We build desktop robot arms and grippers for one large manufacturer, which reopens our prices every year. Each joint needs a strong, standard-size digital position servo with its output arm (horn). It must drop into panels and links already in production. It is a middle-priced product: it may cost more than a hobby servo, but every bought item should have a second source, and assembly should need no hand-fitting.

The joints make short moves with pauses, indoors, among dust and fingers. A blocked gripper stalls the servo often, at any angle, and this must not damage it. The arm has no other position sensor, so the servo must know its true output angle at power-up. A technician must be able to open it and change the horn with hand tools.

| Need | Target or limit |
|---|---|
| Volume | 50,000 a year |
| Panel opening | 41.2 × 20.6 mm |
| Fixings | four, on 50.6 × 10.2 mm, for standard rubber mounts (4.6 mm) |
| Depth below the panel seat | 27 mm at most |
| Height above it, with horn and screws | 25 mm at most |
| Mass with horn | 80 g at most |
| Peak torque | 35 kg·cm class: 3.35 N·m for at least 1 s |
| Rated torque | 1.12 N·m |
| Payload | 4.5 kg at the outer horn hole |
| Speed, unloaded, 8.4 V | 612°/s |
| Travel | 180°, for 500 to 2500 µs pulses |
| Free play at the horn | 1° at most |
| Supply | 6 to 8.4 V, 4.5 A at most |
| Power at rated torque and a third of full speed | about 10 W |
| Output shaft | 25-tooth servo spline, 5.9 mm, M3 centre thread |
| Link holes in the horn | M3, at 21 and 25.2 mm |
| Lead | 300 mm, three-way plug, 2.54 mm pitch |

## Design

**What a blocked gripper does to the shaft**

The payload asks for 4.5 × 9.81 × 0.0252 = 1.11 N·m, so it agrees with the rated torque. The hard case is stall. With 3.35 N·m and the link in the outer hole, the link pushes back with 3.35 / 0.0252 = 133 N, high above the case and from any direction within the 180°. That side load, together with the push of the last gear mesh, sizes the bearings, and the torque sizes the last gears.

**Motor and ratio**

The opening allows a case 20.16 mm wide. A motor standing upright in it can be 17 mm across and still leave metal around it. I choose a brushed coreless motor, 17 × 17 mm. A brushless one would last longer, but it needs six power transistors instead of four and a rotor signal, which is hard to defend in yearly price talks.

At 8.4 V, less 0.34 A × 0.72 Ω, and 2.76 mV·s, it turns at 28,200 rpm. A ratio of 274.7 brings that to 616°/s. Limited to 6.6 A it gives 18.2 mN·m. Through the gears at an assumed 70%, that is 18.2 × 274.7 × 0.7 = 3.50 N·m. The motor's rated 6 mN·m gives 1.15 N·m.

Three gear stages would need 6.5:1 each. Even a 10-tooth pinion of module 0.3 then wants a 65-tooth wheel, 19.5 mm at the pitch circle, and there are only about 18 mm between the walls. So there are four stages: 10:51, 12:49, 12:49 and 13:42. The first three have module 0.3, the last 0.4.

**Folding four stages over the motor**

A separate pin for every stage would put the output 3 × 9.15 + 11 = 38.5 mm from the motor's axis, in a case 40.7 mm long. I give the first three stages the same centre distance, 9.15 mm, and fold the train. The first and third gears share a middle pin, and the second runs on the motor's own axis. Motor and output are then 20.15 mm apart.

The second gear's pin now has to stand where the motor pinion is. A turret on the gear deck bridges the pinion and holds the pin in its roof, with a window through which the first wheel reaches in. The second wheel is a bell that hangs over the turret, so its teeth sit low without a taller stack.

At stall the last mesh carries 3.35 / 0.0084 = 400 N on teeth 4.2 mm wide. That is 400 / (4.2 × 0.4) = 238 MPa before the tooth's form factor, which roughly triples it. Plastic and brass are out. The output gear and the three steel pinions are case-hardened 16MnCr5, and the wheels are 42CrMo4. Only the motor pinion, at 12 N, is brass.

A pinion and wheel in one piece would leave a hob no way out past the wheel. So I hob them apart, turn each pinion's end down to a toothed stub and press it into a broached socket. The softer wheel yields to the hard stub. The third wheel carries the most torque of the three and is hardened to 38 HRC, still soft enough for the stub.

These three compound gears turn on ground pins of 2.29 and 1.49 mm. The middle pin sits in brass bushes at both ends; the turret pin is pressed into the deck and has a bush above.

**Holding the output**

Plain bushes would add friction and play under these side loads, so the shaft gets two ball bearings of common sizes: 6 × 13 × 3.5 mm in the top cover and 7 × 14 × 3.5 mm below. The lower one sits inside the gear's hub, partly under the teeth, on a hollow spigot of the deck. That saves height and leaves the axis free for the angle sensor.

The bearing centres are 9.4 mm apart, and the link pulls at the horn's top face, 19.35 mm above the lower one. At mid travel the lower bearing carries about 460 N, against a static rating of about 510 N. At the ends of travel the link's 133 × 19.35 / 9.4 = 274 N on the upper bearing adds to the gear's share, and the total is about 320 N. A bearing of 6 × 12 × 3 mm, rated at about 295 N, would be 8% over. So the boss is 14.8 mm across and takes the next size, rated at about 440 N, which costs 0.5 mm of height.

The output gear is moulded in steel powder, which forms spline and drive socket in one tool. The thread, teeth and bearing seats are then cut, and the part is hardened, ground and plated. An O-ring, squeezed by 15%, keeps dust out and grease in.

**Angle without a wearing track**

A potentiometer gives absolute angle cheaply, but its track wears where a gripper dithers. I use a magnet on the output's axis, 2.8 mm above a small sensor board. Its nylon carrier passes through the deck and pushes into the gear on four crush ribs, so there is no play between output and magnet. Because the sensor is on the output, the loop sees the gears' free play.

**Case and heat**

The case is a stack: bottom cover, sleeve, deck and top cover, held by four 2 × 28 mm screws from below that form their threads in the top cover. The covers and deck are PA6-GF30, since injection moulding pays for its tools at 50,000 a year and gives ribs, seats and posts in one shot.

A nylon sleeve would be cheapest. But holding rated torque puts 2.2² × 0.72 = 3.5 W into the motor and its bridge, and 1.2 mm of nylon round it would cost some 20 K. The sleeve is therefore extruded 6063 aluminium, with a 17.2 mm pocket and thermal paste. Motor pocket, electronics bay and screw lugs are all in the section; the screw holes and the deck's seat are cut afterwards.

**Boards and wires**

The control board lies beside the motor's end, pressed against the sleeve by four small pips on the bottom cover. It carries the controller, an H-bridge, a current shunt and a thermistor. Two wires go to the motor's tags. The sensor's three wires are 25 mm long and end in a small plug, so the board can be connected outside the sleeve. The lead leaves through a rubber grommet wholly below the sleeve, which lets the servo tilt into the panel, lead first.

**Horn**

The horn is milled 6061. Its hub is slit through the spline, and two M2 screws close it, so the spline has no play and the horn still comes off with hand tools.

**Assembly and service**

Everything builds on the deck. The magnet goes in early, before there is grease. The first gear slides in sideways under the turret's roof; then come the pins, motor, second gear, output gear and third gear. The top cover brings its bearing, seal and bushes. Sensor board, sleeve, control board, grommet and bottom cover follow from below. A jig holds the output at mid travel and both ends while the controller stores the readings, and the horn goes on last. Four screws open it again, though the motor's wires must be unsoldered to free the board.

**Check against the brief**

- Panel: met, as drawn, up to a panel thickness of √(41.2² − 40.7²) − 4.5 = 1.9 mm, because the grommet's nose has to tilt in first; thicker panels are to be tried. A case 0.1 mm longer leaves only 1.2 mm, so I need the thickness of the buyer's panels; any that fail the trial call for a lead exit that doesn't stand out of the end wall. The body is 40.7 × 20.16 mm, and the keyholes are 4.6 mm on 50.6 × 10.2 mm.
- Depth 24.0 mm of 27, height 22.3 mm of 25 to the top of the horn screw: met.
- Mass: 72 g estimated, and some 5 g more with the lead. That is 77 g of the 80 g, too close for an estimate, so the first samples are to be weighed.
- Rated torque and payload: 1.15 N·m calculated, a margin of 3% that rests on the assumed 70%. To be tested, as are long holds, since the closed case sheds only about 3.5 W at 75 °C. A bare sleeve that hot burns fingers, so the firmware has to keep it to 55 °C by the thermistor, below the burn threshold of ISO 13732-1 for metal touched for a few seconds. In a room at 25 °C the case then sheds 3.5 × 30 / 50 = 2.1 W, enough to hold 1.12 × √(2.1 / 3.5) = 0.87 N·m without end. Rated torque can be held only until the sleeve reaches the limit; the bridge then shorts the motor, so that a loaded arm sinks at 1.12 × 0.72 / (274.7 × 0.00276)² = 1.4 rad/s at most, or 80°/s, instead of dropping. This stays open until the buyer states the longest hold and whether the arm may sink; if it may not, the case needs more cooling surface or the motor less loss.
- Peak torque: 3.50 N·m calculated at 8.4 V, of which the firmware allows 3.35 to 3.4 N·m, for the lower bearing's sake (below). In 1.5 s, 31 W heats a winding of about 0.7 J/K by some 65 K. To be tested, with firmware that is still to be written.
- Speed: 616°/s calculated, less than 1% above the target, so it is to be tested.
- Travel and pulses: no stop limits the output; firmware sets the 180°. To be tested.
- Stall at any angle without damage: to be tested. Links in the 21 mm hole load the bearings most. On the upper one their 3.35 / 0.021 × 19.35 / 9.4 = 328 N and the gear's 97 N stand 70° apart at the ends of travel and add up to some 375 N, of the 440 N allowed. The lower one carries at most 169 + 327 = 496 N of its 510 N, with the horn 20° off the middle, but 3.50 N·m would take it to 518 N. So the peak current is set for 3.35 to 3.4 N·m, by torque measured at the horn since the 70% is assumed. Whether every servo keeps within so narrow a band belongs in the test. If not, the lower bearing needs a higher rating, and the gear's hub more room for it.
- Free play: to be tested; I estimate 0.7°.
- Supply: about 3.7 A at stall on 8.4 V, as the bridge is on for 57% of the time. On 6 V the same torque would draw 6.6² × 0.72 / 6 = 5.2 A. The firmware holds the mean at 3.7 A, and peak torque then falls to about 2.9 N·m: missed at 6 V. Even 4.5 A would give only 3.50 × √(4.5 × 6 / 0.72) / 6.6 = 3.2 N·m, so before release the buyer has to say whether the full peak is needed at 6 V.
- Power: 1.12 N·m at 204°/s is 4.0 W, or 5.7 W before the gears, plus 3.5 W in winding and bridge. That is 9.2 W before no-load losses; to be tested.
- Spline, link holes, lead and plug: met, with 25 teeth on 5.9 mm and an M3 centre thread, M3 holes at 21 and 25.2 mm, and 300 mm of lead to the tip of a three-way 2.54 mm plug.
- Price: not costed, which must be done before release. Second sources are still to be found for the motor, the magnet, the chips on both boards and the sensor's plug and socket; bearings and seal are common sizes.
- No hand-fitting: to be proved, once the moulds are corrected to hold the gear centres within 0.02 mm.
- Angle at power-up: it is read at the output, over a full turn for 180° of travel, so no two positions look alike. How true the reading is, so near the motor's magnet, is to be measured. Dust: to be tested.
- Hand tools: met for the horn and for opening the case, with cross-head screwdrivers and a 1.5 mm hex key; freeing the board takes a soldering iron.

The other weak spot is the middle pin. I estimate 820 MPa of bending at stall, so repeated stalls belong in the first endurance test.

The model that follows doesn't yet give the full peak torque at 6 V.

design.py (build123d, millimetres) builds the pieces and their assembly, and ends with product, the parts list, where each made piece names the folder of its shop programs. Its other words: bodies: what moves as one, the first standing still; joins: how the copies of a body hold; joints: a tree, each at 0 in the pose drawn; couples: gears, screws, belts and cables; cables: drawn only; order: each copy with the way it comes from, and how far; show: about six seconds of the product at work; yearly: how many are made in a year; spec: the ratings, loads, sizes and flows of such a product; drives: what moves each axis; tools: tool points with their payload. Part 1 of 2:

FILE: design.py
"""Standard-size 35 kg cm digital servo with a clamping horn.

The long side lies along y, with the motor at -y and the output and the lead at +y.
The four case pieces are drawn at their heights in the stack; all others stand on their own origin.
"""
import math

from build123d import *


# Case
LENGTH, WIDTH, HEIGHT = 40.7, 20.16, 36.5
CORNER_R = 1.2
DRAFT, SEAM, EDGE_R = 0.5, 0.15, 0.25  # SEAM: the moulded pieces' edges are broken at each joint of the case
Z_SLEEVE, Z_DECK, Z_TOP, Z_SHOULDER = 4.5, 21.0, 23.4, 34.0
WALL, INSIDE_R = 1.1, 0.35  # moulded walls
SCREW_INSET, SCREW_HOLE = 1.95, 2.2
SCREW_X, SCREW_Y = WIDTH / 2 - SCREW_INSET, LENGTH / 2 - SCREW_INSET
CORNERS = [(sx * SCREW_X, sy * SCREW_Y) for sx in (-1, 1) for sy in (-1, 1)]
POST_R = 1.9  # bosses round the case screws
TONGUE, TONGUE_H, SPIGOT_PLAY = 0.8, 0.8, 0.05  # tongues that locate the case pieces

# Top cover
ROOF_W, ROOF_L, Y_ROOF, ROOF_SLOPE, ROOF_END_SLOPE = 18.4, 37.8, 0.3, 13, 20  # the motor end slopes more
ROOF_R = (2.4, 1.2)  # at the motor end and at the output end
BOSS_D, BOSS_H, BOSS_SLOPE, SHAFT_HOLE = 14.8, 2.0, 26, 6.3
Z_EAR, EAR_T, EAR_W, EAR_SPAN, EAR_R = 24.0, 2.5, 19.2, 56.0, 1.8
KEYHOLE_D, KEYHOLE_SLOT, KEYHOLE_PITCH = 4.6, 2.4, (10.2, 50.6)  # take standard rubber servo mounts
RIB_T, RIB_L, RIB_ROOT, RIB_TIP = 1.0, 5.0, 2.0, 0.9
LABEL_W, LABEL_L, LABEL_R, LABEL_T, Y_LABEL = 15.0, 12.6, 1.4, 0.15, -10.7
PILOT_D, PILOT_END_D, PILOT_DEPTH = 1.7, 1.52, 9.3
Z_CEILING, BOSS_WALL = HEIGHT - 1.2, 1.4

# Bottom cover
NOTCH_X, NOTCH_Y, NOTCH_R, NOTCH_H, NOTCH_SLOPE = 5.5, 15.9, 2.2, 1.2, 10
FLOOR, GUIDE_T = 1.3, 1.0

# Sleeve
SLEEVE_WALL, POCKET_D, LUG_R = 1.2, 17.2, 2.6  # thermal paste fills the gap round the motor
POCKET_MOUTH = 11.6  # the motor pocket is open toward the end wall
REBATE_WALL, REBATE_LUG_R, REBATE_R = 1.05, 2.3, 1.6  # seat of the deck

# Gear train, 274.7 : 1; the first three stages share one centre distance.
# Each stage: module, pinion teeth, wheel teeth, the pinion's shift (the wheel's is its negative), backlash (off the wheel)
STAGES = [(0.3, 10, 51, 0.42, 0.06), (0.3, 12, 49, 0.5, 0.03), (0.3, 12, 49, 0.5, 0.02), (0.4, 13, 42, 0.4, 0.02)]
PINIONS = [(module, pinion, shift, 0.0) for module, pinion, _, shift, _ in STAGES]
WHEELS = [(module, wheel, -shift, backlash) for module, _, wheel, shift, backlash in STAGES]
CENTRES = [module * (pinion + wheel) / 2 for module, pinion, wheel, *_ in STAGES]
PRESSURE_ANGLE = 20
Y_OUTPUT = 10.4
Y_MIDDLE = Y_OUTPUT - CENTRES[3]
Y_MOTOR = Y_MIDDLE - CENTRES[0]

# Pins and bushes. Backlash and fits leave the horn about 0.7 degrees of free play; the moulds are corrected until the centres lie within 0.02.
MIDDLE_BORE, TURRET_PIN_BORE, PIN_FIT = 2.3, 1.5, 0.01  # at stall the middle pin bends with 820 MPa, the turret pin with 380
BORE_ROOM = 0.02
SECOND_BORE, THIRD_BORE = TURRET_PIN_BORE + BORE_ROOM, MIDDLE_BORE + BORE_ROOM
FIRST_BORE = MIDDLE_BORE + 0.04  # the first gear, whose play hardly reaches the horn, has room for the quench and for grease
END_PLAY, PIN_PLAY, PIN_GRIP = 0.1, 0.2, 0.015  # the turret pin is pressed into the deck
BUSH_D, TURRET_BUSH_D, BUSH_L, DECK_BUSH_L, BUSH_GRIP = 6.0, 4.0, 2.2, 1.9, 0.05  # the bushes are knurled

# Gear deck
Z_PLATE, Z_PLATE_TOP = 19.6, 22.0
Z_DECK_BUSH, Z_TOP_BUSH = 20.4, 33.1
TURRET_D, TURRET_BORE, Z_WINDOW, Z_TURRET_FLOOR, Z_TURRET = 7.4, 4.5, 24.7, 25.4, 27.6
Y_WINDOW = Y_MOTOR + 1.0
PEDESTAL_D, SHOULDER_D, PEDESTAL_FLAT, SPIGOT_H, STEM_HOLE = 11.0, 8.4, 3.0, 3.1, 3.0
BRACE_L, BRACE_T, BRACE_H = 6.0, 1.6, 1.4

# Compound gears: each pinion's end is turned down to a stub, whose teeth are pressed into a softer wheel, which yields to them
STUB_GRIP, STUB_CHAMFER, SOCKET_LEAD_IN = 0.02, 0.2, 0.3
SMALL_STUB_D, SMALL_PILOT, LARGE_STUB_D, LARGE_PILOT = 4.0, 3.1, 5.6, 4.5
FIRST_WHEEL_T, FIRST_STUB, FIRST_PINION_L = 0.9, 1.0, 3.0
SECOND_WHEEL_T, BELL_D, BELL_BORE, BELL_DEPTH, BELL_H = 1.3, 10.0, 8.0, 4.0, 6.1
SECOND_STUB, SECOND_PINION_L = 2.2, 5.3
THIRD_WHEEL_T, THIRD_STUB, THIRD_PINION_L = 2.5, 2.6, 7.5
Z_FIRST = Z_DECK_BUSH + DECK_BUSH_L + END_PLAY
Z_SECOND = Z_TURRET + END_PLAY
Z_THIRD = Z_FIRST + FIRST_PINION_L + END_PLAY
MIDDLE_PIN_L = Z_TOP_BUSH + BUSH_L - Z_DECK_BUSH - PIN_PLAY
TURRET_PIN_L = Z_TOP_BUSH + BUSH_L - Z_TURRET_FLOOR - PIN_PLAY

# Output bearings: bore, outside and width. At stall, with the link in the horn's outer hole, the lower bears 460 N (static rating 510),
# and the upper 180 N at mid travel and 320 at the ends (static rating 440)
UPPER_BORE, UPPER_D, UPPER_W = 6.0, 13.0, 3.5  # 686
LOWER_BORE, LOWER_D, LOWER_W = 7.0, 14.0, 3.5  # 687
UPPER_SEAT, LOWER_SEAT = UPPER_D - 0.03, LOWER_D - 0.006  # light press fits, which close the rings by 0.003 at most
JOURNAL_D, SPIGOT_D, RING_EDGE = UPPER_BORE - 0.005, LOWER_BORE - 0.005, 0.15  # the inner rings slide off by hand

# Output gear; the lower bearing lies in a hub under the teeth
Z_OUTPUT, OUTPUT_HUB_D, OUTPUT_HUB_H, OUTPUT_WHEEL_T, COLLAR_D, COLLAR_R = 23.9, 15.4, 1.8, 4.2, 6.7, 0.5
Z_UPPER_BEARING, OUTPUT_FLOAT, RELIEF_D, RELIEF_DEPTH = 33.3, 0.15, 12.0, 0.5
WHEEL_TOP = OUTPUT_HUB_H + OUTPUT_WHEEL_T
COLLAR_H = Z_UPPER_BEARING - OUTPUT_FLOAT - Z_OUTPUT
SEAL_CORD, GLAND_D, GLAND_H, RING_RELIEF = 1.0, 7.7, 1.2, 0.1
GLAND_LEAD_IN, GLAND_LEAD_ANGLE, GLAND_EDGE_R = 0.5, 20, 0.2  # lead-in to ISO 3601-2, wider at its mouth than the free seal
GLAND_MOUTH_D = GLAND_D + 2 * GLAND_LEAD_IN * math.tan(math.radians(GLAND_LEAD_ANGLE))
SPLINE_D, SPLINE_L, SPLINE_CHAMFER, Z_SPLINE_TOP = 5.9, 4.2, 0.55, 42.5  # 25T servo spline
SPLINE_TEETH, SPLINE_ROOT_D, SPLINE_LAND, SPLINE_PLAY = 25, 5.3, 0.16, 0.025
OUTPUT_H = Z_SPLINE_TOP - Z_OUTPUT
SHAFT_THREAD, SHAFT_THREAD_L, SHAFT_DRILL_L, SHAFT_SINK_D = 3.0, 5.2, 7.0, 4.0
DRIVE_D, DRIVE_FLAT, DRIVE_DEPTH = 3.6, 1.3, 1.8  # D-shaped socket of the magnet carrier

# Motor
MOTOR_D, MOTOR_L, MOTOR_NOSE_D, MOTOR_NOSE_H, NOSE_FIT = 17.0, 17.0, 6.0, 1.0, 0.02
MOTOR_SHAFT_D, MOTOR_SHAFT_L, MOTOR_SCREW_X, MOTOR_TAG_X, MOTOR_TAG_L = 1.5, 4.3, 5.5, 5.5, 1.0
MOTOR_PINION_L, MOTOR_PINION_BORE = 2.2, 1.48
PAD_W, PAD_L, PAD_T = 6.0, 9.0, 1.5  # squeezed by 13% under the motor's end cap
VOLTS, MOTOR_AMPS = 8.4, 6.6  # the most that the board passes; the peak is set at the horn, for 3.35 to 3.4 N m

# Angle sensor. The carrier stays in the deck between its flange and the magnet, and the output gear lifts off its ribbed blade.
# The flats of blade and magnet set the poles so that the sensor's jump lies opposite mid travel
MAGNET_D, MAGNET_T, MAGNET_BORE, MAGNET_FLAT, Z_MAGNET, BOND = 6.0, 2.5, 2.0, 0.6, 16.8, 0.02
STEM_D, FLANGE_D, FLANGE_T, FLANGE_PLAY, BLADE_PLAY, BLADE_GRIP = 2.6, 5.0, 0.8, 0.05, 0.1, 0.1
CRUSH_R, CRUSH_L, CRUSH_LEAD_IN, CRUSH_X, CRUSH_ANGLE = 0.25, 1.1, 0.3, 0.85, 45  # two crush ribs on the blade's flat and two on its round
STEM_L = Z_OUTPUT + SPIGOT_H + FLANGE_PLAY - Z_MAGNET
BOARD_T = 1.0
Z_SENSOR, SENSOR_W, SENSOR_Y = 13.0, 15.0, (-4.4, 5.8)
SENSOR_POST_X, SENSOR_POST_D, SENSOR_HOLE, SENSOR_PILOT = 5.3, 3.5, 1.9, 1.35
SENSOR_PADS = [(x, 4.7) for x in (0.8, 2.2, 3.6)]  # ground, angle, 3.3 V

# Control board and lead
Z_BOARD = Z_SLEEVE - BOARD_T
Z_LEDGE, PIP_D, PIP_CRUSH = Z_BOARD - 0.2, 0.8, 0.04  # four pips on the cover's ledges press the board against the sleeve
BOARD_W, BOARD_Y = 15.8, (-0.9, 17.9)
PIPS = [(7.4, BOARD_Y[0] + 0.5), (7.3, 15.9)]
LEAD_PADS = [(x, 16.2) for x in (-2.2, 0, 2.2)]  # signal, supply, ground
MOTOR_PADS = [(x, 0.9) for x in (-6.5, 6.5)]
SOCKET_AT, SOCKET_SIZE, SOCKET_PITCH = (2.2, 9.3), (5.0, 4.25, 2.9), 1.0  # JST SH socket of the sensor lead, by the middle of its mouth
SENSOR_PLUG_SIZE, SENSOR_PLUG_IN, SENSOR_PLUG_GRIP = (4.0, 5.0, 1.9), 3.0, 0.03
CORE_D = 1.4
GROMMET_NECK, GROMMET_LIP, GROMMET_FLANGE, GROMMET_NOSE = (6.2, 3.2), 0.6, 1.0, 2.5
Z_LEAD = Z_SLEEVE - GROMMET_NECK[1] / 2  # the grommet lies below the sleeve, so the servo tilts into a 41.2 x 20.6 opening lead first
GROMMET_SQUEEZE = 0.4  # a fifth of the rubber above and below the ribbon
PLUG_SIZE, PLUG_PITCH, Y_PLUG = (7.9, 14.2, 2.6), 2.54, 94.0  # three-way servo plug

# Horn
HORN_T, HUB_D, ARM_W, ARM_T, BLEND_R = 6.0, 15.3, 7.9, 3.7, 4.0
HORN_HOLES, HORN_THREAD, HORN_SINK_D, HORN_PAD_W = (21.0, 25.2), 3.0, 3.7, 5.7
SLIT, RELIEF_AT, RELIEF_HOLE = 1.2, 9.6, 3.0
RECESS_D, RECESS_DEPTH, CENTRE_HOLE, HORN_EDGE = 8.3, 0.7, 3.2, 0.2
CLAMPS = [(-4.0, -5.6), (-3.5, 4.9)]  # x of each screw's seat and y of its axis
CLAMP_Z, CLAMP_THREAD, CLAMP_ROOM, CLAMP_NOTCH_H, CLAMP_NOTCH_R = 2.3, 2.0, 2.9, 4.7, 1.0
ARM_STEP_AT, SOCKET_DEPTH, SOCKET_TEETH_L, SOCKET_PILOT = 12.0, 3.5, 3.3, 5.3
Z_HORN = Z_SPLINE_TOP - SOCKET_DEPTH

BASE = (Align.CENTER, Align.CENTER, Align.MIN)
HANGING = (Align.CENTER, Align.CENTER, Align.MAX)


def level(z):
    return Plane.XY.offset(z)


def edges_at(builder, z):
    return builder.edges().filter_by_position(Axis.Z, z - 0.01, z + 0.01).filter_by(Plane.XY)


def polar(radius, angle):
    return radius * math.cos(angle), radius * math.sin(angle)


def tip_diameter(gear):
    module, teeth, shift, _ = gear
    return module * (teeth + 2 + 2 * shift)


def flank(gear, tip_d=None):
    """Radius and half the tooth's angle at the root, and at the foot, middle and tip of the involute."""
    module, teeth, shift, backlash = gear
    pressure = math.radians(PRESSURE_ANGLE)
    base, root = module * teeth / 2 * math.cos(pressure), module * (teeth / 2 - 1.25 + shift)
    foot, tip = max(base, root), (tip_d or tip_diameter(gear)) / 2
    at_base = (math.pi / 2 + 2 * shift * math.tan(pressure) - backlash / module) / teeth + math.tan(pressure) - pressure
    rolls = [(r, math.acos(min(1, base / r))) for r in (root, foot, (foot + tip) / 2, tip)]
    return [(r, at_base - math.tan(roll) + roll) for r, roll in rolls]


def gear_face(gear):
    """An involute gear with a tooth on +x."""
    root, foot, middle, tip = flank(gear)
    pitch, edges = 2 * math.pi / gear[1], []
    for tooth in range(gear[1]):
        at = lambda point, side, on=0: polar(point[0], (tooth + on) * pitch + side * point[1])
        for side in (-1, 1):
            edges.append(Edge.make_three_point_arc(at(foot, side), at(middle, side), at(tip, side)))
            if foot[0] > root[0]:
                edges.append(Edge.make_line(at(root, side), at(foot, side)))
        edges.append(Edge.make_three_point_arc(at(tip, -1), at(tip, 0), at(tip, 1)))
        edges.append(Edge.make_three_point_arc(at(root, 1), at(root, 0, 0.5), at(root, -1, 1)))
    return Face(Wire(edges))


def socket_outline(gear, tip_d):
    """The corners of a broached hole that takes a gear's teeth up to tip_d."""
    points = list(dict.fromkeys(flank(gear, tip_d)))
    tooth = [(r, -half) for r, half in points] + points[::-1]
    return [polar(r, 2 * math.pi * k / gear[1] + half) for k in range(gear[1]) for r, half in tooth]


def spline_outline(play=0.0):
    """The corners of the 25T serration; with play, of the socket that takes it."""
    root, tip, pitch = SPLINE_ROOT_D / 2 + play, SPLINE_D / 2 + play, 2 * math.pi / SPLINE_TEETH
    at_root, at_tip = pitch / 2 - (SPLINE_LAND - play) / SPLINE_D, (SPLINE_LAND + play) / SPLINE_D
    return [polar(r, k * pitch + half) for k in range(SPLINE_TEETH) for r, half in ((root, -at_root), (tip, -at_tip), (tip, at_tip), (root, at_root))]


def case_face(inset=0.0):
    with BuildSketch() as face:
        RectangleRounded(WIDTH - 2 * inset, LENGTH - 2 * inset, max(CORNER_R - inset, 0.3))
    return face.sketch


def room_face(inset, lug_r, corner_r):
    """The inside of the case between the four screw bosses."""
    with BuildSketch() as room:
        Rectangle(WIDTH - 2 * inset, LENGTH - 2 * inset)
        with Locations(*CORNERS):
            Circle(lug_r, mode=Mode.SUBTRACT)
        fillet(room.vertices(), corner_r)
    return room.sketch


def roof_face(rise):
    """The roof in plan, so far above the shoulder."""
    side, end = (rise * math.tan(math.radians(slope)) for slope in (ROOF_SLOPE, ROOF_END_SLOPE))
    with BuildSketch() as roof:
        with Locations((0, Y_ROOF + (end - side) / 2)):
            Rectangle(ROOF_W - 2 * side, ROOF_L - side - end)
        for which, radius in zip((0, -1), ROOF_R):
            fillet(roof.vertices().group_by(Axis.Y)[which], radius - side / 2)
    return roof.sketch


def make_top_cover():
    """Walls and ears leave the cavity above the ears' underside; the core forms the skirt and the gear room."""
    ear, wall = Z_EAR + EAR_T, LENGTH / 2 - 0.2
    with BuildPart() as ears:
        with BuildSketch(level(Z_EAR)):
            RectangleRounded(EAR_W, EAR_SPAN, EAR_R)
        extrude(amount=EAR_T)
        fillet(ears.edges().group_by(Axis.Z)[-1], EDGE_R)
        with BuildSketch(level(Z_EAR)):
            with GridLocations(*KEYHOLE_PITCH, 2, 2):
                Circle(KEYHOLE_D / 2)
            with GridLocations(KEYHOLE_PITCH[0], EAR_SPAN, 2, 2):
                Rectangle(KEYHOLE_SLOT, KEYHOLE_D)
        extrude(amount=EAR_T, mode=Mode.SUBTRACT)
    with BuildPart() as ribs:
        with BuildSketch(Plane.YZ) as side:
            Polygon((wall, Z_EAR + 1), (LENGTH / 2 + RIB_L, Z_EAR + 1), (LENGTH / 2 + RIB_L, ear + RIB_TIP), (wall, ear + RIB_ROOT), align=None)
            fillet(side.vertices().group_by(Axis.X)[-1].sort_by(Axis.Y)[-1], 0.4)
        extrude(amount=RIB_T / 2, both=True)
        fillet([e for e in ribs.edges().filter_by(Plane.YZ) if e.center().Y > LENGTH / 2 and e.center().Z > Z_EAR + 1.1], EDGE_R)
        mirror(about=Plane.XZ)
    with BuildPart() as cover:
        with BuildSketch(level(Z_EAR)) as plan:
            add(case_face())
        extrude(plan.sketch, amount=Z_SHOULDER - Z_EAR, taper=DRAFT)
        fillet(cover.edges().group_by(Axis.Z)[-1], 0.35)
        extrude(plan.sketch, amount=Z_TOP - Z_EAR)
        chamfer(cover.edges().group_by(Axis.Z)[0], SEAM)
        for z in (Z_SHOULDER, HEIGHT):
            with BuildSketch(level(z)):
                add(roof_face(z - Z_SHOULDER))
        loft(ruled=True)
        fillet(cover.edges().group_by(Axis.Z)[-1], 0.6)
        with Locations((0, Y_OUTPUT, HEIGHT)):
            Cone(BOSS_D / 2, BOSS_D / 2 - BOSS_H * math.tan(math.radians(BOSS_SLOPE)), BOSS_H, align=BASE)
        fillet(cover.edges().group_by(Axis.Z)[-1], 0.4)
        fillet([e for e in edges_at(cover, HEIGHT) if e.is_closed], EDGE_R)
        with BuildSketch(level(HEIGHT)):
            with Locations((0, Y_LABEL)):
                RectangleRounded(LABEL_W + 0.3, LABEL_L + 0.3, LABEL_R + 0.15)
        extrude(amount=-0.2, mode=Mode.SUBTRACT)
        add(ears.part)
        add(ribs.part)

        # Gear room
        with BuildSketch(level(Z_TOP)):
            add(room_face(WALL - 0.05, POST_R, 0.5))
        extrude(amount=Z_SHOULDER - WALL - Z_TOP, taper=DRAFT, mode=Mode.SUBTRACT)
        with BuildSketch(level(Z_SHOULDER - WALL)):
            with Locations((0, Y_ROOF)):
                RectangleRounded(ROOF_W - 2 * WALL, ROOF_L - 2 * WALL, 3.5)
        extrude(amount=Z_CEILING - Z_SHOULDER + WALL, taper=12, mode=Mode.SUBTRACT)
        fillet(edges_at(cover, Z_CEILING), INSIDE_R)
        with BuildSketch(level(Z_CEILING)):
            for y, diameter in ((Y_OUTPUT, UPPER_D), (Y_MIDDLE, BUSH_D), (Y_MOTOR, TURRET_BUSH_D)):
                with Locations((0, y)):
                    Circle(diameter / 2 + BOSS_WALL)
            with Locations((0, (Y_MOTOR + Y_OUTPUT) / 2)):
                Rectangle(0.9, Y_OUTPUT - Y_MOTOR)
            with Locations((0, Y_MIDDLE), (0, Y_MOTOR)):
                Rectangle(ROOF_W - WALL, 0.9)
            with Locations((0, Y_ROOF + (ROOF_L - WALL) / 2)):
                Rectangle(ROOF_W - WALL, UPPER_D, align=(Align.CENTER, Align.MAX))  # joins the bearing's seat to three walls
        extrude(amount=Z_UPPER_BEARING - Z_CEILING)

        # Seats of bearing, seal and bushes, and the pilots of the case screws
        with Locations((0, Y_OUTPUT, Z_UPPER_BEARING)):
            Cylinder(UPPER_SEAT / 2, UPPER_W, align=BASE, mode=Mode.SUBTRACT)
            Cone(UPPER_SEAT / 2 + 0.3, UPPER_SEAT / 2, 0.3, align=BASE, mode=Mode.SUBTRACT)
            Cylinder(UPPER_D / 2 - 0.9, UPPER_W + RING_RELIEF, align=BASE, mode=Mode.SUBTRACT)  # clear of the inner ring
            Cylinder(GLAND_D / 2, UPPER_W + GLAND_H, align=BASE, mode=Mode.SUBTRACT)
            Cylinder(SHAFT_HOLE / 2, HEIGHT, align=BASE, mode=Mode.SUBTRACT)
        mouth = Z_UPPER_BEARING + UPPER_W + RING_RELIEF
        with Locations((0, Y_OUTPUT, mouth)):
            Cone(GLAND_MOUTH_D / 2, GLAND_D / 2, GLAND_LEAD_IN, align=BASE, mode=Mode.SUBTRACT)
        fillet([edges_at(cover, z).sort_by(SortBy.LENGTH)[0] for z in (mouth, mouth + GLAND_LEAD_IN)], GLAND_EDGE_R)
        for y, diameter in ((Y_MIDDLE, BUSH_D), (Y_MOTOR, TURRET_BUSH_D)):
            with Locations((0, y, Z_TOP_BUSH)):
                Cylinder((diameter - BUSH_GRIP) / 2, BUSH_L, align=BASE, mode=Mode.SUBTRACT)
        with Locations(*[(x, y, Z_TOP) for x, y in CORNERS]):
            Cone(PILOT_D / 2, PILOT_END_D / 2, PILOT_DEPTH, align=BASE, mode=Mode.SUBTRACT)
            Cone(SCREW_HOLE / 2, PILOT_END_D / 2, 0.5, align=BASE, mode=Mode.SUBTRACT)
    return cover.part


def turret_face(outer_d, mesh_side_d):
    """Two parts of circles round the motor's axis, which meet at the window's jambs."""
    with BuildSketch() as turret:
        for diameter, side in ((outer_d, Align.MAX), (mesh_side_d, Align.MIN)):
            with BuildSketch(mode=Mode.PRIVATE) as half:
                with Locations((0, Y_MOTOR)):
                    Circle(diameter / 2)
                with Locations((0, Y_WINDOW)):
                    Rectangle(2 * TURRET_D, TURRET_D, align=(Align.CENTER, side), mode=Mode.INTERSECT)
            add(half.sketch)
    return turret.sketch


def window_face():
    """The room under the turret's roof, through which the first wheel reaches the motor pinion. It lies inside the motor's seat."""
    return turret_face(TURRET_BORE, MOTOR_NOSE_D + NOSE_FIT)


def make_gear_deck():
    """Carries the motor and the sensor below, and the pins and the lower bearing above. Inside."""
    inner = WALL - 0.05
    with BuildPart() as deck:
        with BuildSketch(level(Z_DECK)):
            add(case_face())
        extrude(amount=Z_TOP - Z_DECK)
        chamfer(deck.edges().filter_by(Plane.XY), SEAM)
        with BuildSketch(level(Z_TOP)):
            add(room_face(inner, POST_R, 0.5))
        extrude(amount=Z_PLATE_TOP - Z_TOP, mode=Mode.SUBTRACT)
        fillet(edges_at(deck, Z_PLATE_TOP), INSIDE_R)
        with BuildSketch(level(Z_DECK)):
            add(room_face(REBATE_WALL + SPIGOT_PLAY, REBATE_LUG_R + SPIGOT_PLAY, REBATE_R))
        extrude(amount=Z_PLATE - Z_DECK)
        chamfer(deck.edges().group_by(Axis.Z)[0], 0.3)

        # Tongues into the top cover; the output gear's hub passes inside the rear ones
        tongue_x, tongue_y = WIDTH / 2 - inner - SPIGOT_PLAY, LENGTH / 2 - inner - SPIGOT_PLAY
        for grow, top in ((0.2, Z_TOP), (0, Z_TOP + TONGUE_H)):
            with BuildSketch(level(Z_PLATE_TOP)):
                with GridLocations(2 * tongue_x - TONGUE + grow, 25.0, 2, 2):
                    Rectangle(TONGUE + grow, 5.0)
                with GridLocations(0, 2 * tongue_y - TONGUE + grow, 1, 2):
                    Rectangle(9.0, TONGUE + grow)
            extrude(amount=top - Z_PLATE_TOP)
        chamfer(deck.edges().group_by(Axis.Z)[-1], 0.2)

        # Turret over the motor pinion; the motor's seat is a closed ring below its window
        with BuildSketch(level(Z_PLATE_TOP)):
            add(turret_face(TURRET_D, MOTOR_NOSE_D - 0.4))
        extrude(amount=Z_TURRET - 0.3 - Z_PLATE_TOP, taper=1)
        with Locations((0, Y_MOTOR, Z_TURRET)):
            Cylinder(SMALL_STUB_D / 2, 0.3, align=HANGING)
            Cylinder((TURRET_PIN_BORE - PIN_FIT - PIN_GRIP) / 2, Z_TURRET - Z_TURRET_FLOOR, align=HANGING, mode=Mode.SUBTRACT)
        with BuildSketch(level(Z_PLATE)):
            add(window_face())
        extrude(amount=Z_WINDOW - Z_PLATE, taper=DRAFT, mode=Mode.SUBTRACT)
        with Locations((0, Y_MOTOR, Z_PLATE)):
            Cylinder((MOTOR_NOSE_D + NOSE_FIT) / 2, MOTOR_NOSE_H + 0.2, align=BASE, mode=Mode.SUBTRACT)
            Cone(MOTOR_NOSE_D / 2 + 0.2, MOTOR_NOSE_D / 2 - 0.1, 0.3, align=BASE, mode=Mode.SUBTRACT)
            with GridLocations(2 * MOTOR_SCREW_X, 0, 2, 1):
                Cylinder(0.9, Z_PLATE_TOP - Z_PLATE, align=BASE, mode=Mode.SUBTRACT)
        with Locations((0, Y_MIDDLE, Z_DECK_BUSH)):
            Cylinder((BUSH_D - BUSH_GRIP) / 2, DECK_BUSH_L, align=BASE, mode=Mode.SUBTRACT)

        # Braced pedestal and spigot of the lower bearing, flat where the first wheel passes
        with BuildPart(Plane((0, Y_OUTPUT, 0))) as pedestal:
            with Locations((0, 0, Z_PLATE_TOP)):
                Cone(PEDESTAL_D / 2, SHOULDER_D / 2, Z_OUTPUT - Z_PLATE_TOP, align=BASE)
                with PolarLocations(5.5, 3, start_angle=0, angular_range=270):
                    Box(BRACE_L, BRACE_T, BRACE_H, align=BASE)
            with Locations((0, 0, Z_OUTPUT)):
                Cylinder(SPIGOT_D / 2, SPIGOT_H, align=BASE)
            chamfer(pedestal.edges().group_by(Axis.Z)[-1], 0.3)
            fillet(edges_at(pedestal, Z_OUTPUT).sort_by(SortBy.LENGTH)[0], RING_EDGE)
            split(bisect_by=Plane((0, Y_OUTPUT - PEDESTAL_FLAT, Z_PLATE_TOP), z_dir=(0, 1, -math.tan(math.radians(DRAFT)))))
        with Locations((0, Y_OUTPUT, Z_PLATE)):
            Cone(STEM_HOLE / 2 + 0.08, STEM_HOLE / 2, Z_OUTPUT + SPIGOT_H - Z_PLATE, align=BASE, mode=Mode.SUBTRACT)

        # Posts of the sensor board, and the holes of the case screws
        with Locations((0, Y_OUTPUT, Z_SENSOR + BOARD_T)):
            with GridLocations(2 * SENSOR_POST_X, 0, 2, 1):
                Cone(SENSOR_POST_D / 2, SENSOR_POST_D / 2 + 0.1, Z_PLATE - Z_SENSOR - BOARD_T, align=BASE)
                Cylinder(SENSOR_PILOT / 2, 5.0, align=BASE, mode=Mode.SUBTRACT)
        with Locations(*[(x, y, Z_DECK) for x, y in CORNERS]):
            Cylinder(SCREW_HOLE / 2, Z_TOP - Z_DECK, align=BASE, mode=Mode.SUBTRACT)
    return deck.part


def sleeve_face(pocket_d=POCKET_D):
    """The extruded section: motor pocket and electronics bay, with a lug in each corner. Inside."""
    ring_r = POCKET_D / 2 + SLEEVE_WALL
    with BuildSketch() as voids:
        Rectangle(WIDTH - 2 * SLEEVE_WALL, LENGTH - 2 * SLEEVE_WALL)
        with Locations(*[(x, y) for x, y in CORNERS if y > 0]):
            Circle(LUG_R, mode=Mode.SUBTRACT)
        with Locations((0, Y_MOTOR)):
            Circle(ring_r, mode=Mode.SUBTRACT)
            Rectangle(WIDTH, LENGTH, align=(Align.CENTER, Align.MAX), mode=Mode.SUBTRACT)
        fillet(voids.vertices(), 0.8)
    with BuildSketch() as section:
        add(case_face())
        add(voids.sketch, mode=Mode.SUBTRACT)
        with Locations((0, Y_MOTOR)):
            Circle(pocket_d / 2, mode=Mode.SUBTRACT)
        with Locations((0, SLEEVE_WALL + 1.0 - LENGTH / 2)):
            RectangleRounded(POCKET_MOUTH, 2.0, 0.9, mode=Mode.SUBTRACT)
    return section.sketch


def rebate_face():
    return room_face(REBATE_WALL, REBATE_LUG_R, REBATE_R)


def make_sleeve():
    with BuildPart() as sleeve:
        with BuildSketch(level(Z_SLEEVE)):
            add(sleeve_face())
            with Locations(*CORNERS):
                Circle(SCREW_HOLE / 2, mode=Mode.SUBTRACT)
        extrude(amount=Z_DECK - Z_SLEEVE)
        with BuildSketch(level(Z_DECK)):
            add(rebate_face())
        extrude(amount=Z_PLATE - 0.1 - Z_DECK, mode=Mode.SUBTRACT)
    return sleeve.part


def corner_face(grow=0.0):
    """The four cut-back corners of the bottom cover."""
    size = 10.0
    with BuildSketch() as corners:
        with GridLocations(2 * (NOTCH_X - grow) + size, 2 * (NOTCH_Y - grow) + size, 2, 2):
            RectangleRounded(size, size, NOTCH_R + grow)
    return corners.sketch


def make_bottom_cover():
    with BuildPart() as cover:
        with BuildSketch(level(Z_SLEEVE)):
            add(case_face())
        extrude(amount=-Z_SLEEVE, taper=DRAFT)
        chamfer(cover.edges().group_by(Axis.Z)[-1], SEAM)
        fillet(cover.edges().group_by(Axis.Z)[0], 0.35)
        with BuildSketch(level(NOTCH_H)):
            add(corner_face())
        extrude(amount=-NOTCH_H, taper=-NOTCH_SLOPE, mode=Mode.SUBTRACT)

        # Room for the motor's end and the board, whose corners lie over the steps at the lead end
        with BuildSketch(level(Z_SLEEVE)):
            add(room_face(WALL, POST_R, 0.5))
        extrude(amount=Z_LEDGE - Z_SLEEVE, mode=Mode.SUBTRACT)
        with BuildSketch(level(Z_LEDGE)):
            add(room_face(WALL, POST_R, 0.5))
            with GridLocations(WIDTH, 0, 2, 1):
                with Locations((0, LENGTH / 2)):
                    RectangleRounded(WIDTH - 2 * (NOTCH_X - 1.0), LENGTH - 2 * (NOTCH_Y - 1.0), NOTCH_R + 1.0, mode=Mode.SUBTRACT)
        extrude(amount=NOTCH_H + WALL - Z_LEDGE, mode=Mode.SUBTRACT)
        with BuildSketch(level(NOTCH_H + WALL)):
            Rectangle(WIDTH - 2 * WALL, LENGTH - 2 * WALL)
            add(corner_face(1.0), mode=Mode.SUBTRACT)
        extrude(amount=FLOOR - NOTCH_H - WALL, mode=Mode.SUBTRACT)
        fillet(edges_at(cover, FLOOR), INSIDE_R)
        with BuildSketch(level(FLOOR)):
            with Locations((0, BOARD_Y[0] + 0.5)):
                with GridLocations(BOARD_W + 0.5, 0, 2, 1):
                    Rectangle(2.5, GUIDE_T)
        extrude(amount=Z_LEDGE - FLOOR)
        with Locations(*[(side * x, y, Z_LEDGE) for side in (-1, 1) for x, y in PIPS]):
            Cone(PIP_D / 2, PIP_D / 4, Z_BOARD + PIP_CRUSH - Z_LEDGE, align=BASE)

        # Guide ribs that stand up into the sleeve
        tongue_x, tongue_y = WIDTH / 2 - SLEEVE_WALL - 0.1, LENGTH / 2 - SLEEVE_WALL - 0.1
        for grow, top in ((0.3, Z_SLEEVE), (0, Z_SLEEVE + TONGUE_H)):
            with BuildSketch(level(FLOOR)):
                with Locations((0, 7.5)):
                    with GridLocations(2 * tongue_x - TONGUE + grow, 4.5, 2, 3):
                        Rectangle(TONGUE + grow, GUIDE_T)
                with Locations((0, TONGUE / 2 - tongue_y - grow / 2)):
                    with GridLocations(8.6, 0, 2, 1):
                        Rectangle(GUIDE_T, TONGUE + grow)
            extrude(amount=top - FLOOR)
        chamfer(cover.edges().group_by(Axis.Z)[-1], 0.2)
        with Locations((0, LENGTH / 2, Z_LEAD)):
            Box(GROMMET_NECK[0], 2 * (WALL + INSIDE_R), GROMMET_NECK[1], mode=Mode.SUBTRACT)
        with Locations(*CORNERS):
            Cylinder(SCREW_HOLE / 2, Z_SLEEVE, align=BASE, mode=Mode.SUBTRACT)
    return cover.part


def make_label():
    with BuildPart() as label:
        with BuildSketch():
            RectangleRounded(LABEL_W, LABEL_L, LABEL_R)
        extrude(amount=LABEL_T)
    return label.part


def make_grommet():
    """Along +z from the outer face of the case."""
    wide, high = GROMMET_NECK
    with BuildPart() as grommet:
        with BuildSketch():
            RectangleRounded(wide + 2 * GROMMET_LIP, high, 0.8)
        extrude(amount=GROMMET_NOSE, taper=5)
        Box(wide, high + GROMMET_SQUEEZE, SLEEVE_WALL, align=HANGING)
        with BuildSketch(level(-SLEEVE_WALL)):
            RectangleRounded(wide + 2 * GROMMET_LIP, high, 0.8)
        extrude(amount=-GROMMET_FLANGE)
        with BuildSketch():
            RectangleRounded(3 * CORE_D, CORE_D, 0.5)
        extrude(amount=GROMMET_NOSE, both=True, mode=Mode.SUBTRACT)
    return grommet.part


def make_pad():
    with BuildPart() as pad:
        with BuildSketch():
            RectangleRounded(PAD_W, PAD_L, 1.0)
        extrude(amount=PAD_T)
    return pad.part


def make_motor_pinion():
    with BuildPart() as pinion:
        extrude(gear_face(PINIONS[0]), amount=MOTOR_PINION_L, dir=(0, 0, 1))
        Cylinder(MOTOR_PINION_BORE / 2, MOTOR_PINION_L, align=BASE, mode=Mode.SUBTRACT)
    return pinion.part


def stub_pinion(gear, length, stub_d, stub_l, bore):
    """A pinion whose end at z = 0 is turned down for its wheel."""
    stub_r, outside = (stub_d + STUB_GRIP) / 2, tip_diameter(gear)
    with BuildPart() as pinion:
        extrude(gear_face(gear), amount=length, dir=(0, 0, 1))
        with BuildSketch(Plane.XZ):
            Polygon((stub_r - STUB_CHAMFER, 0), (outside, 0), (outside, stub_l), (stub_r, stub_l), (stub_r, STUB_CHAMFER), align=None)
        revolve(axis=Axis.Z, mode=Mode.SUBTRACT)
        Cylinder(bore / 2, length, align=BASE, mode=Mode.SUBTRACT)
    return pinion.part


def make_first_pinion():
    return stub_pinion(PINIONS[1], FIRST_PINION_L, SMALL_STUB_D, FIRST_STUB, FIRST_BORE)


def make_second_pinion():
    return stub_pinion(PINIONS[2], SECOND_PINION_L, SMALL_STUB_D, SECOND_STUB, SECOND_BORE)


def make_third_pinion():
    return stub_pinion(PINIONS[3], THIRD_PINION_L, LARGE_STUB_D, THIRD_STUB, THIRD_BORE)


def socket_face(outline, pilot_d):
    with BuildSketch() as socket:
        Polygon(*outline, align=None)
        Circle(pilot_d / 2)
    return socket.sketch


def flat_wheel(gear, thickness, socket, pilot_d):
    """A wheel whose pinion enters at z = 0."""
    with BuildPart() as wheel:
        extrude(gear_face(gear), amount=thickness, dir=(0, 0, 1))
        extrude(socket_face(socket, pilot_d), amount=thickness, mode=Mode.SUBTRACT)
        Cone(pilot_d / 2 + SOCKET_LEAD_IN, pilot_d / 2, SOCKET_LEAD_IN, align=BASE, mode=Mode.SUBTRACT)
    return wheel.part


def make_first_wheel():
    return flat_wheel(WHEELS[0], FIRST_WHEEL_T, socket_outline(PINIONS[1], SMALL_STUB_D), SMALL_PILOT)


def make_second_wheel():
    """A bell that stands over the turret, with its teeth on the rim."""
    with BuildPart() as wheel:
        extrude(gear_face(WHEELS[1]), amount=SECOND_WHEEL_T, dir=(0, 0, 1))
        Cylinder(BELL_D / 2, BELL_H, align=BASE)
        chamfer(wheel.edges().group_by(Axis.Z)[-1], 0.5)
        Cylinder(BELL_BORE / 2, BELL_DEPTH, align=BASE, mode=Mode.SUBTRACT)
        extrude(socket_face(socket_outline(PINIONS[2], SMALL_STUB_D), SMALL_PILOT), amount=BELL_H, mode=Mode.SUBTRACT)
        with Locations((0, 0, BELL_H)):
            Cone(SMALL_PILOT / 2, SMALL_PILOT / 2 + SOCKET_LEAD_IN, SOCKET_LEAD_IN, align=HANGING, mode=Mode.SUBTRACT)
    return wheel.part


def make_third_wheel():
    return flat_wheel(WHEELS[2], THIRD_WHEEL_T, socket_outline(PINIONS[3], LARGE_STUB_D), LARGE_PILOT)


def d_face(diameter, flat, grow=0.0):
    """A round with one flat, toward -y."""
    with BuildSketch() as section:
        Circle(diameter / 2 + grow)
        with Locations((0, -flat - grow)):
            Rectangle(diameter, diameter, align=(Align.CENTER, Align.MAX), mode=Mode.SUBTRACT)
    return section.sketch


def make_output_gear():
    """Wheel, bearing seats and spline in one piece, case-hardened all over, with the magnet carrier's socket underneath."""
    spline_foot = OUTPUT_H - SPLINE_L
    with BuildPart() as gear:
        with BuildSketch(level(spline_foot)):
            Polygon(*spline_outline(), align=None)
        extrude(amount=SPLINE_L)
        with Locations((0, 0, OUTPUT_H)):
            Cone(SPLINE_D / 2 - SPLINE_CHAMFER + SPLINE_L, SPLINE_D / 2 - SPLINE_CHAMFER, SPLINE_L, align=HANGING, mode=Mode.INTERSECT)
        Cylinder(JOURNAL_D / 2, spline_foot, align=BASE)
        Cylinder(COLLAR_D / 2, COLLAR_H, align=BASE)
        Cylinder(OUTPUT_HUB_D / 2, OUTPUT_HUB_H, align=BASE)
        extrude(level(OUTPUT_HUB_H) * gear_face(WHEELS[3]), amount=OUTPUT_WHEEL_T, dir=(0, 0, 1))
        fillet(gear.edges().filter_by_position(Axis.Z, WHEEL_TOP, WHEEL_TOP).sort_by(SortBy.LENGTH)[-1], COLLAR_R)
        with Locations((0, 0, OUTPUT_H)):
            CounterSinkHole(SHAFT_THREAD / 2, SHAFT_SINK_D / 2, SHAFT_THREAD_L, 90)
            Hole(1.25, SHAFT_DRILL_L)
        Cylinder(LOWER_SEAT / 2, LOWER_W, align=BASE, mode=Mode.SUBTRACT)
        Cone(LOWER_SEAT / 2 + RING_EDGE, LOWER_SEAT / 2, RING_EDGE, align=BASE, mode=Mode.SUBTRACT)
        Cylinder(RELIEF_D / 2, LOWER_W + RELIEF_DEPTH, align=BASE, mode=Mode.SUBTRACT)
        with BuildSketch(level(LOWER_W + RELIEF_DEPTH)):
            add(d_face(DRIVE_D, DRIVE_FLAT))
        extrude(amount=DRIVE_DEPTH, mode=Mode.SUBTRACT)
    return gear.part


def gear_pin(bore, length):
    with BuildPart() as pin:
        Cylinder((bore - PIN_FIT) / 2, length, align=BASE)
        chamfer(pin.edges().filter_by(GeomType.CIRCLE), 0.15)
    return pin.part


def make_middle_pin():
    return gear_pin(MIDDLE_BORE, MIDDLE_PIN_L)


def make_turret_pin():
    return gear_pin(TURRET_PIN_BORE, TURRET_PIN_L)


def pin_bush(diameter, bore, length):
    with BuildPart() as bush:
        Cylinder(diameter / 2, length, align=BASE)
        chamfer(bush.edges().filter_by(GeomType.CIRCLE), 0.15)
        Cylinder(bore / 2, length, align=BASE, mode=Mode.SUBTRACT)
        Cone(bore / 2 + 0.15, bore / 2, 0.15, align=BASE, mode=Mode.SUBTRACT)
    return bush.part


def make_pin_bush():
    return pin_bush(BUSH_D, MIDDLE_BORE, BUSH_L)


def make_deck_bush():
    return pin_bush(BUSH_D, MIDDLE_BORE, DECK_BUSH_L)


def make_turret_bush():
    return pin_bush(TURRET_BUSH_D, TURRET_PIN_BORE, BUSH_L)


def make_magnet_carrier():
    """A stem with the magnet's seat below, and above its flange a blade whose crush ribs leave no play in the output gear's socket.."""
    inset = CRUSH_R - BLADE_GRIP / 2
    rib_x, rib_y = polar(DRIVE_D / 2 - inset, math.radians(CRUSH_ANGLE))
    with BuildPart() as carrier:
        with BuildSketch():
            add(d_face(MAGNET_BORE, MAGNET_FLAT, -BOND))
        extrude(amount=MAGNET_T)
        chamfer(carrier.edges().group_by(Axis.Z)[0], 0.2)
        with Locations((0, 0, MAGNET_T)):
            Cone(STEM_D / 2, STEM_D / 2 + 0.08, STEM_L - MAGNET_T, align=BASE)
        with Locations((0, 0, STEM_L)):
            Cylinder(FLANGE_D / 2, FLANGE_T, align=BASE)
        with BuildSketch(level(STEM_L + FLANGE_T)):
            add(d_face(DRIVE_D, DRIVE_FLAT, -BLADE_PLAY / 2))
        extrude(amount=DRIVE_DEPTH - 0.1)
        chamfer(carrier.edges().group_by(Axis.Z)[-1], 0.3)
        with Locations(*[(side * x, y, STEM_L + FLANGE_T) for side in (-1, 1) for x, y in ((rib_x, rib_y), (CRUSH_X, inset - DRIVE_FLAT))]):
            Cylinder(CRUSH_R, CRUSH_L, align=BASE)
            with Locations((0, 0, CRUSH_L)):
                Cone(CRUSH_R, CRUSH_R / 2, CRUSH_LEAD_IN, align=BASE)
    return carrier.part


def sensor_board_face():
    with BuildSketch() as board:
        with Locations((0, sum(SENSOR_Y) / 2)):
            RectangleRounded(SENSOR_W, SENSOR_Y[1] - SENSOR_Y[0], 2.0)
    return board.sketch


def make_sensor_board():
    with BuildPart() as board:
        extrude(sensor_board_face(), amount=BOARD_T)
        with GridLocations(2 * SENSOR_POST_X, 0, 2, 1):
            Hole(SENSOR_HOLE / 2)
    return board.part


def control_board_face():
    with BuildSketch() as board:
        with Locations((0, sum(BOARD_Y) / 2)):
            Rectangle(BOARD_W, BOARD_Y[1] - BOARD_Y[0])
        with Locations(*CORNERS):
            Circle(POST_R + 0.2, mode=Mode.SUBTRACT)
    return board.sketch


def make_control_board():
    with BuildPart() as board:
        extrude(control_board_face(), amount=BOARD_T)
    return board.part


def horn_face():
    """Hub and arm in plan; the arm points to -y."""
    with BuildSketch() as plan:
        Circle(HUB_D / 2)
        SlotCenterPoint((0, -HORN_HOLES[1] / 2), (0, 0), ARM_W)
        fillet([v for v in plan.vertices() if -HUB_D / 2 < v.Y < -1], BLEND_R)
    return plan.sketch


def horn_pad_face():
    with BuildSketch() as pad:
        SlotCenterPoint((0, -sum(HORN_HOLES) / 2), (0, -HORN_HOLES[0]), HORN_PAD_W)
    return pad.sketch


def make_horn():
    """Two screws draw the slit hub shut on the spline."""
    with BuildPart() as horn:
        extrude(horn_face(), amount=HORN_T)
        chamfer(horn.edges().group_by(Axis.Z)[-1], HORN_EDGE)
        with BuildSketch():
            with Locations((0, -ARM_STEP_AT)):
                Rectangle(HUB_D, HORN_HOLES[1], align=(Align.CENTER, Align.MAX))
            add(horn_pad_face(), mode=Mode.SUBTRACT)
        extrude(amount=HORN_T - ARM_T, mode=Mode.SUBTRACT)
        with BuildSketch():
            with Locations(*[(x - HUB_D / 2, y + math.copysign(HUB_D / 2 - CLAMP_ROOM, y)) for x, y in CLAMPS]):
                RectangleRounded(HUB_D, HUB_D, CLAMP_NOTCH_R)
        extrude(amount=CLAMP_NOTCH_H, mode=Mode.SUBTRACT)

        extrude(socket_face(spline_outline(SPLINE_PLAY), SOCKET_PILOT), amount=SOCKET_TEETH_L, mode=Mode.SUBTRACT)
        Cylinder(SOCKET_PILOT / 2, SOCKET_DEPTH, align=BASE, mode=Mode.SUBTRACT)
        with Locations((0, 0, HORN_T)):
            CounterBoreHole(CENTRE_HOLE / 2, RECESS_D / 2, RECESS_DEPTH)
            with Locations((0, -RELIEF_AT)):
                CounterSinkHole(RELIEF_HOLE / 2, RELIEF_HOLE / 2 + HORN_EDGE, counter_sink_angle=90)
            with Locations(*[(0, -radius) for radius in HORN_HOLES]):
                CounterSinkHole(HORN_THREAD / 2, HORN_SINK_D / 2, counter_sink_angle=90)
        for diameter, reach in ((CLAMP_THREAD, HUB_D / 2), (SCREW_HOLE, -HUB_D / 2)):
            with BuildSketch(Plane.YZ):
                with Locations(*[(y, CLAMP_Z) for _, y in CLAMPS]):
                    Circle(diameter / 2)
            extrude(amount=reach, mode=Mode.SUBTRACT)
        with Locations((0, -RELIEF_AT, 0)):
            Box(SLIT, RELIEF_AT + HUB_D, HORN_T, align=(Align.CENTER, Align.MIN, Align.MIN), mode=Mode.SUBTRACT)
    return horn.part

# Bought parts

def make_motor():
    """The face lies on z = 0; two solder tags stand out of the end cap."""
    with BuildPart() as motor:
        Cylinder(MOTOR_D / 2, MOTOR_L, align=HANGING)
        fillet(motor.edges().filter_by(GeomType.CIRCLE), 0.5)
        Cylinder(MOTOR_NOSE_D / 2, MOTOR_NOSE_H, align=BASE)
        with GridLocations(2 * MOTOR_SCREW_X, 0, 2, 1):
            Cylinder(0.8, 2.5, align=HANGING, mode=Mode.SUBTRACT)
        with Locations((0, 0, MOTOR_NOSE_H)):
            Cylinder(MOTOR_SHAFT_D / 2 + 0.02, MOTOR_L, align=HANGING, mode=Mode.SUBTRACT)
        with Locations((0, 0, -MOTOR_L)):
            with GridLocations(2 * MOTOR_TAG_X, 0, 2, 1):
                Box(1.5, 0.3, MOTOR_TAG_L, align=HANGING)
    return motor.part


def make_motor_shaft():
    with BuildPart() as shaft:
        with Locations((0, 0, MOTOR_SHAFT_L)):
            Cylinder(MOTOR_SHAFT_D / 2, MOTOR_SHAFT_L + MOTOR_L - MOTOR_NOSE_H - 0.05, align=HANGING)
        chamfer(shaft.edges().group_by(Axis.Z)[-1], 0.15)
    return shaft.part


def inner_ring(bore, outside, width):
    with BuildPart() as ring:
        Cylinder(bore / 2 + (outside - bore) / 8, width, align=BASE)
        Cylinder(bore / 2, width, align=BASE, mode=Mode.SUBTRACT)
        chamfer(ring.edges().filter_by(GeomType.CIRCLE).sort_by(SortBy.RADIUS)[:2], RING_EDGE)
    return ring.part


def outer_ring(bore, outside, width):
    wall = (outside - bore) / 8
    with BuildPart() as ring:
        Cylinder(outside / 2, width, align=BASE)
        chamfer(ring.edges().filter_by(GeomType.CIRCLE), RING_EDGE)
        Cylinder(bore / 2 + wall + 0.03, width, align=BASE, mode=Mode.SUBTRACT)
        with Locations((0, 0, 0), (0, 0, width)):
            Cylinder(outside / 2 - wall, 0.4, mode=Mode.SUBTRACT)
    return ring.part


def make_shaft_seal():
    with BuildPart() as seal:
        Torus((UPPER_BORE + SEAL_CORD) / 2, SEAL_CORD / 2)
    return seal.part


def make_magnet():
    with BuildPart() as magnet:
        Cylinder(MAGNET_D / 2, MAGNET_T, align=BASE)
        chamfer(magnet.edges().filter_by(GeomType.CIRCLE), 0.15)
        extrude(d_face(MAGNET_BORE, MAGNET_FLAT), amount=MAGNET_T, mode=Mode.SUBTRACT)
    return magnet.part


def make_sensor_socket():
    """Lies on z = 0, with its mouth at y = 0, open toward -y."""
    wide, _, high = SENSOR_PLUG_SIZE
    with BuildPart() as socket:
        Box(*SOCKET_SIZE, align=(Align.CENTER, Align.MIN, Align.MIN))
        with Locations((0, 0, SOCKET_SIZE[2] / 2)):
            Box(wide - SENSOR_PLUG_GRIP, 2 * SENSOR_PLUG_IN, high, mode=Mode.SUBTRACT)
    return socket.part


def make_sensor_plug():
    """Its nose lies at y = 0, with the wires toward -y; the ears are for gripping."""
    wide, long, high = SENSOR_PLUG_SIZE
    with BuildPart() as plug:
        Box(wide, long, high, align=(Align.CENTER, Align.MAX, Align.CENTER))
        chamfer(plug.edges().group_by(Axis.Y)[-1], 0.2)
        with Locations((0, -long, 0)):
            Box(SOCKET_SIZE[0], 0.8, high, align=(Align.CENTER, Align.MIN, Align.CENTER))
    return plug.part


def pan_screw(d, length, head_d, head_h):
    with BuildPart() as screw:
        Cylinder(head_d / 2, head_h, align=BASE)
        fillet(screw.edges().group_by(Axis.Z)[-1], 0.65 * head_h)
        Cylinder(d / 2, length, align=HANGING)
        chamfer(screw.edges().group_by(Axis.Z)[0], 0.12 * d)
        for plane in (Plane.XZ, Plane.YZ):
            with BuildSketch(plane):
                Polygon((-0.3 * head_d, head_h), (-0.15 * d, 0.25 * head_h), (0.15 * d, 0.25 * head_h), (0.3 * head_d, head_h), align=None)
            extrude(amount=0.11 * d, both=True, mode=Mode.SUBTRACT)
    return screw.part


def make_clamp_screw():
    with BuildPart() as screw:
        Cylinder(1.9, 2.0, align=BASE)
        chamfer(screw.edges().group_by(Axis.Z)[-1], 0.35)
        with BuildSketch(level(0.2)):
            with PolarLocations(1.9, 24):
                Rectangle(0.2, 0.2, rotation=45)
        extrude(amount=1.8, mode=Mode.SUBTRACT)  # knurl
        Cylinder(1.0, 8.0, align=HANGING)
        chamfer(screw.edges().group_by(Axis.Z)[0], 0.24)
        with BuildSketch(level(2.0)):
            RegularPolygon(0.75, 6, major_radius=False)
        extrude(amount=-1.1, mode=Mode.SUBTRACT)
    return screw.part


def make_plug():
    """Lies on z = 0, with the lead at y = 0 and the sockets toward -y."""
    wide, long, high = PLUG_SIZE
    with BuildPart() as plug:
        Box(wide, long, high, align=(Align.CENTER, Align.MAX, Align.MIN))
        chamfer(plug.edges().filter_by(Axis.Y).group_by(Axis.Z)[-1], 0.5)
        with GridLocations(PLUG_PITCH, 0, 3, 1):
            with Locations((0, -long, high / 2)):
                Box(0.9, 12.0, 0.9, mode=Mode.SUBTRACT)
            with Locations((0, -0.6 * long, high)):
                Box(1.4, 3.0, 0.8, mode=Mode.SUBTRACT)
    return plug.part


def meshing(angle, teeth, toward, mate_teeth):
    """The angle at which a mate, lying in the direction toward, meshes with a gear that stands at angle."""
    return (toward + 180 - (180 - (toward - angle) * teeth) / mate_teeth) % (360 / mate_teeth)


THIRD_ANGLE = meshing(0, WHEELS[3][1], -90, PINIONS[3][1])
SECOND_ANGLE = meshing(THIRD_ANGLE, WHEELS[2][1], -90, PINIONS[2][1])
FIRST_ANGLE = meshing(SECOND_ANGLE, WHEELS[1][1], 90, PINIONS[1][1])
MOTOR_ANGLE = meshing(FIRST_ANGLE, WHEELS[0][1], -90, PINIONS[0][1])
CASE_SCREW_L = 28.0


def on_axis(y, z, angle=0.0):
    return Location((0, y, z), (0, 0, angle))


if __name__ == "__main__":
    over = Rotation(180, 0, 0)
    upper, lower = (UPPER_BORE, UPPER_D, UPPER_W), (LOWER_BORE, LOWER_D, LOWER_W)
    case_screw = pan_screw(2.0, CASE_SCREW_L, 3.5, NOTCH_H)
    motor_screw, sensor_screw, clamp_screw = pan_screw(1.6, 4.0, 3.2, 1.3), pan_screw(1.7, 5.0, 3.2, 1.4), make_clamp_screw()
    assembly = Compound(children=[
        Location() * make_gear_deck(),  # Gear deck-1
        Location() * make_top_cover(),  # Top cover-1
        Location() * make_sleeve(),  # Sleeve-1
        Location() * make_bottom_cover(),  # Bottom cover-1
        *[Location((x, y, NOTCH_H)) * over * case_screw for x, y in CORNERS],  # Case screw
        on_axis(Y_LABEL, HEIGHT - 0.2) * make_label(),  # Label-1
        Location((0, LENGTH / 2, Z_LEAD), (-90, 0, 0)) * make_grommet(),  # Grommet-1
        on_axis(Y_MOTOR, Z_PLATE) * make_motor(),  # Motor-1
        on_axis(Y_MOTOR, Z_PLATE) * make_motor_shaft(),  # Motor shaft-1
        *[Location((x, Y_MOTOR, Z_PLATE_TOP)) * motor_screw for x in (-MOTOR_SCREW_X, MOTOR_SCREW_X)],  # Motor screw
        on_axis(Y_MOTOR, FLOOR) * make_pad(),  # Motor pad-1
        on_axis(Y_MOTOR, Z_PLATE + MOTOR_SHAFT_L - MOTOR_PINION_L, MOTOR_ANGLE) * make_motor_pinion(),  # Motor pinion-1
        on_axis(Y_MIDDLE, Z_FIRST, FIRST_ANGLE) * make_first_pinion(),  # First pinion-1
        on_axis(Y_MIDDLE, Z_FIRST + FIRST_STUB, FIRST_ANGLE) * over * make_first_wheel(),  # First wheel-1
        on_axis(Y_MOTOR, Z_SECOND, SECOND_ANGLE) * make_second_pinion(),  # Second pinion-1
        on_axis(Y_MOTOR, Z_SECOND + SECOND_STUB - BELL_H, SECOND_ANGLE) * make_second_wheel(),  # Second wheel-1
        on_axis(Y_MIDDLE, Z_THIRD + THIRD_PINION_L, THIRD_ANGLE) * over * make_third_pinion(),  # Third pinion-1
        on_axis(Y_MIDDLE, Z_THIRD + THIRD_PINION_L - THIRD_STUB, THIRD_ANGLE) * make_third_wheel(),  # Third wheel-1
        on_axis(Y_OUTPUT, Z_OUTPUT) * make_output_gear(),  # Output gear-1
        on_axis(Y_MIDDLE, Z_DECK_BUSH) * make_middle_pin(),  # Middle pin-1
        on_axis(Y_MOTOR, Z_TURRET_FLOOR) * make_turret_pin(),  # Turret pin-1
        on_axis(Y_MIDDLE, Z_DECK_BUSH + DECK_BUSH_L) * over * make_deck_bush(),  # Deck bush-1
        on_axis(Y_MIDDLE, Z_TOP_BUSH) * make_pin_bush(),  # Pin bush-1
        on_axis(Y_MOTOR, Z_TOP_BUSH) * make_turret_bush(),  # Turret bush-1
        on_axis(Y_OUTPUT, Z_UPPER_BEARING) * inner_ring(*upper),  # Bearing inner ring-1
        on_axis(Y_OUTPUT, Z_UPPER_BEARING) * outer_ring(*upper),  # Bearing outer ring-1
        on_axis(Y_OUTPUT, Z_OUTPUT) * inner_ring(*lower),  # Lower bearing inner ring-1
        on_axis(Y_OUTPUT, Z_OUTPUT) * outer_ring(*lower),  # Lower bearing outer ring-1
        on_axis(Y_OUTPUT, Z_UPPER_BEARING + UPPER_W + GLAND_H - SEAL_CORD / 2) * make_shaft_seal(),  # Shaft seal-1
        on_axis(Y_OUTPUT, Z_MAGNET) * make_magnet_carrier(),  # Magnet carrier-1
        on_axis(Y_OUTPUT, Z_MAGNET) * make_magnet(),  # Magnet-1
        on_axis(Y_OUTPUT, Z_SENSOR) * make_sensor_board(),  # Sensor board-1
        *[Location((x, Y_OUTPUT, Z_SENSOR)) * over * sensor_screw for x in (-SENSOR_POST_X, SENSOR_POST_X)],  # Sensor screw
        on_axis(0, Z_BOARD) * make_control_board(),  # Control board-1
        Location((*SOCKET_AT, Z_SLEEVE)) * make_sensor_socket(),  # Sensor socket-1
        Location((SOCKET_AT[0], SOCKET_AT[1] + SENSOR_PLUG_IN, Z_SLEEVE + SOCKET_SIZE[2] / 2)) * make_sensor_plug(),  # Sensor plug-1
        on_axis(Y_OUTPUT, Z_HORN) * make_horn(),  # Horn-1
        on_axis(Y_OUTPUT, Z_HORN + HORN_T - RECESS_DEPTH) * pan_screw(SHAFT_THREAD, 6.0, 5.0, 2.0),  # Horn screw-1
        *[Location((x, Y_OUTPUT + y, Z_HORN + CLAMP_Z), (0, -90, 0)) * clamp_screw for x, y in CLAMPS],  # Clamp screw
        Location((0, Y_PLUG, 0)) * make_plug(),  # Plug-1
    ])


def made(folder, material, finish, **more):
    return {"folder": folder, "material": material, "finish": finish, **more}


def bought(name, material, finish, grams, **more):
    return {"bought": name, "material": material, "finish": finish, "grams": grams, **more}


def thread(male, d, pitch, start, end):
    return {"male": male, "d": d, "pitch": pitch, "from": list(start), "to": list(end)}


def hinge(name, body, y, **more):
    return {"name": name, "type": "hinge", "on": "case", "moves": body, "at": [0, y, Z_OUTPUT], "axis": [0, 0, 1], **more}


def put(*copies, way=(0, 0, 1), travel=25):
    return {"put": list(copies), "from": list(way), "travel": travel}


def group(name, first, *steps):
    return {"group": name, "steps": [{"put": list(first)}, *steps]}


def cable(d, finish, *points):
    return {"d": d, "finish": finish, "through": [["case", list(at), list(way)] for at, way in points]}
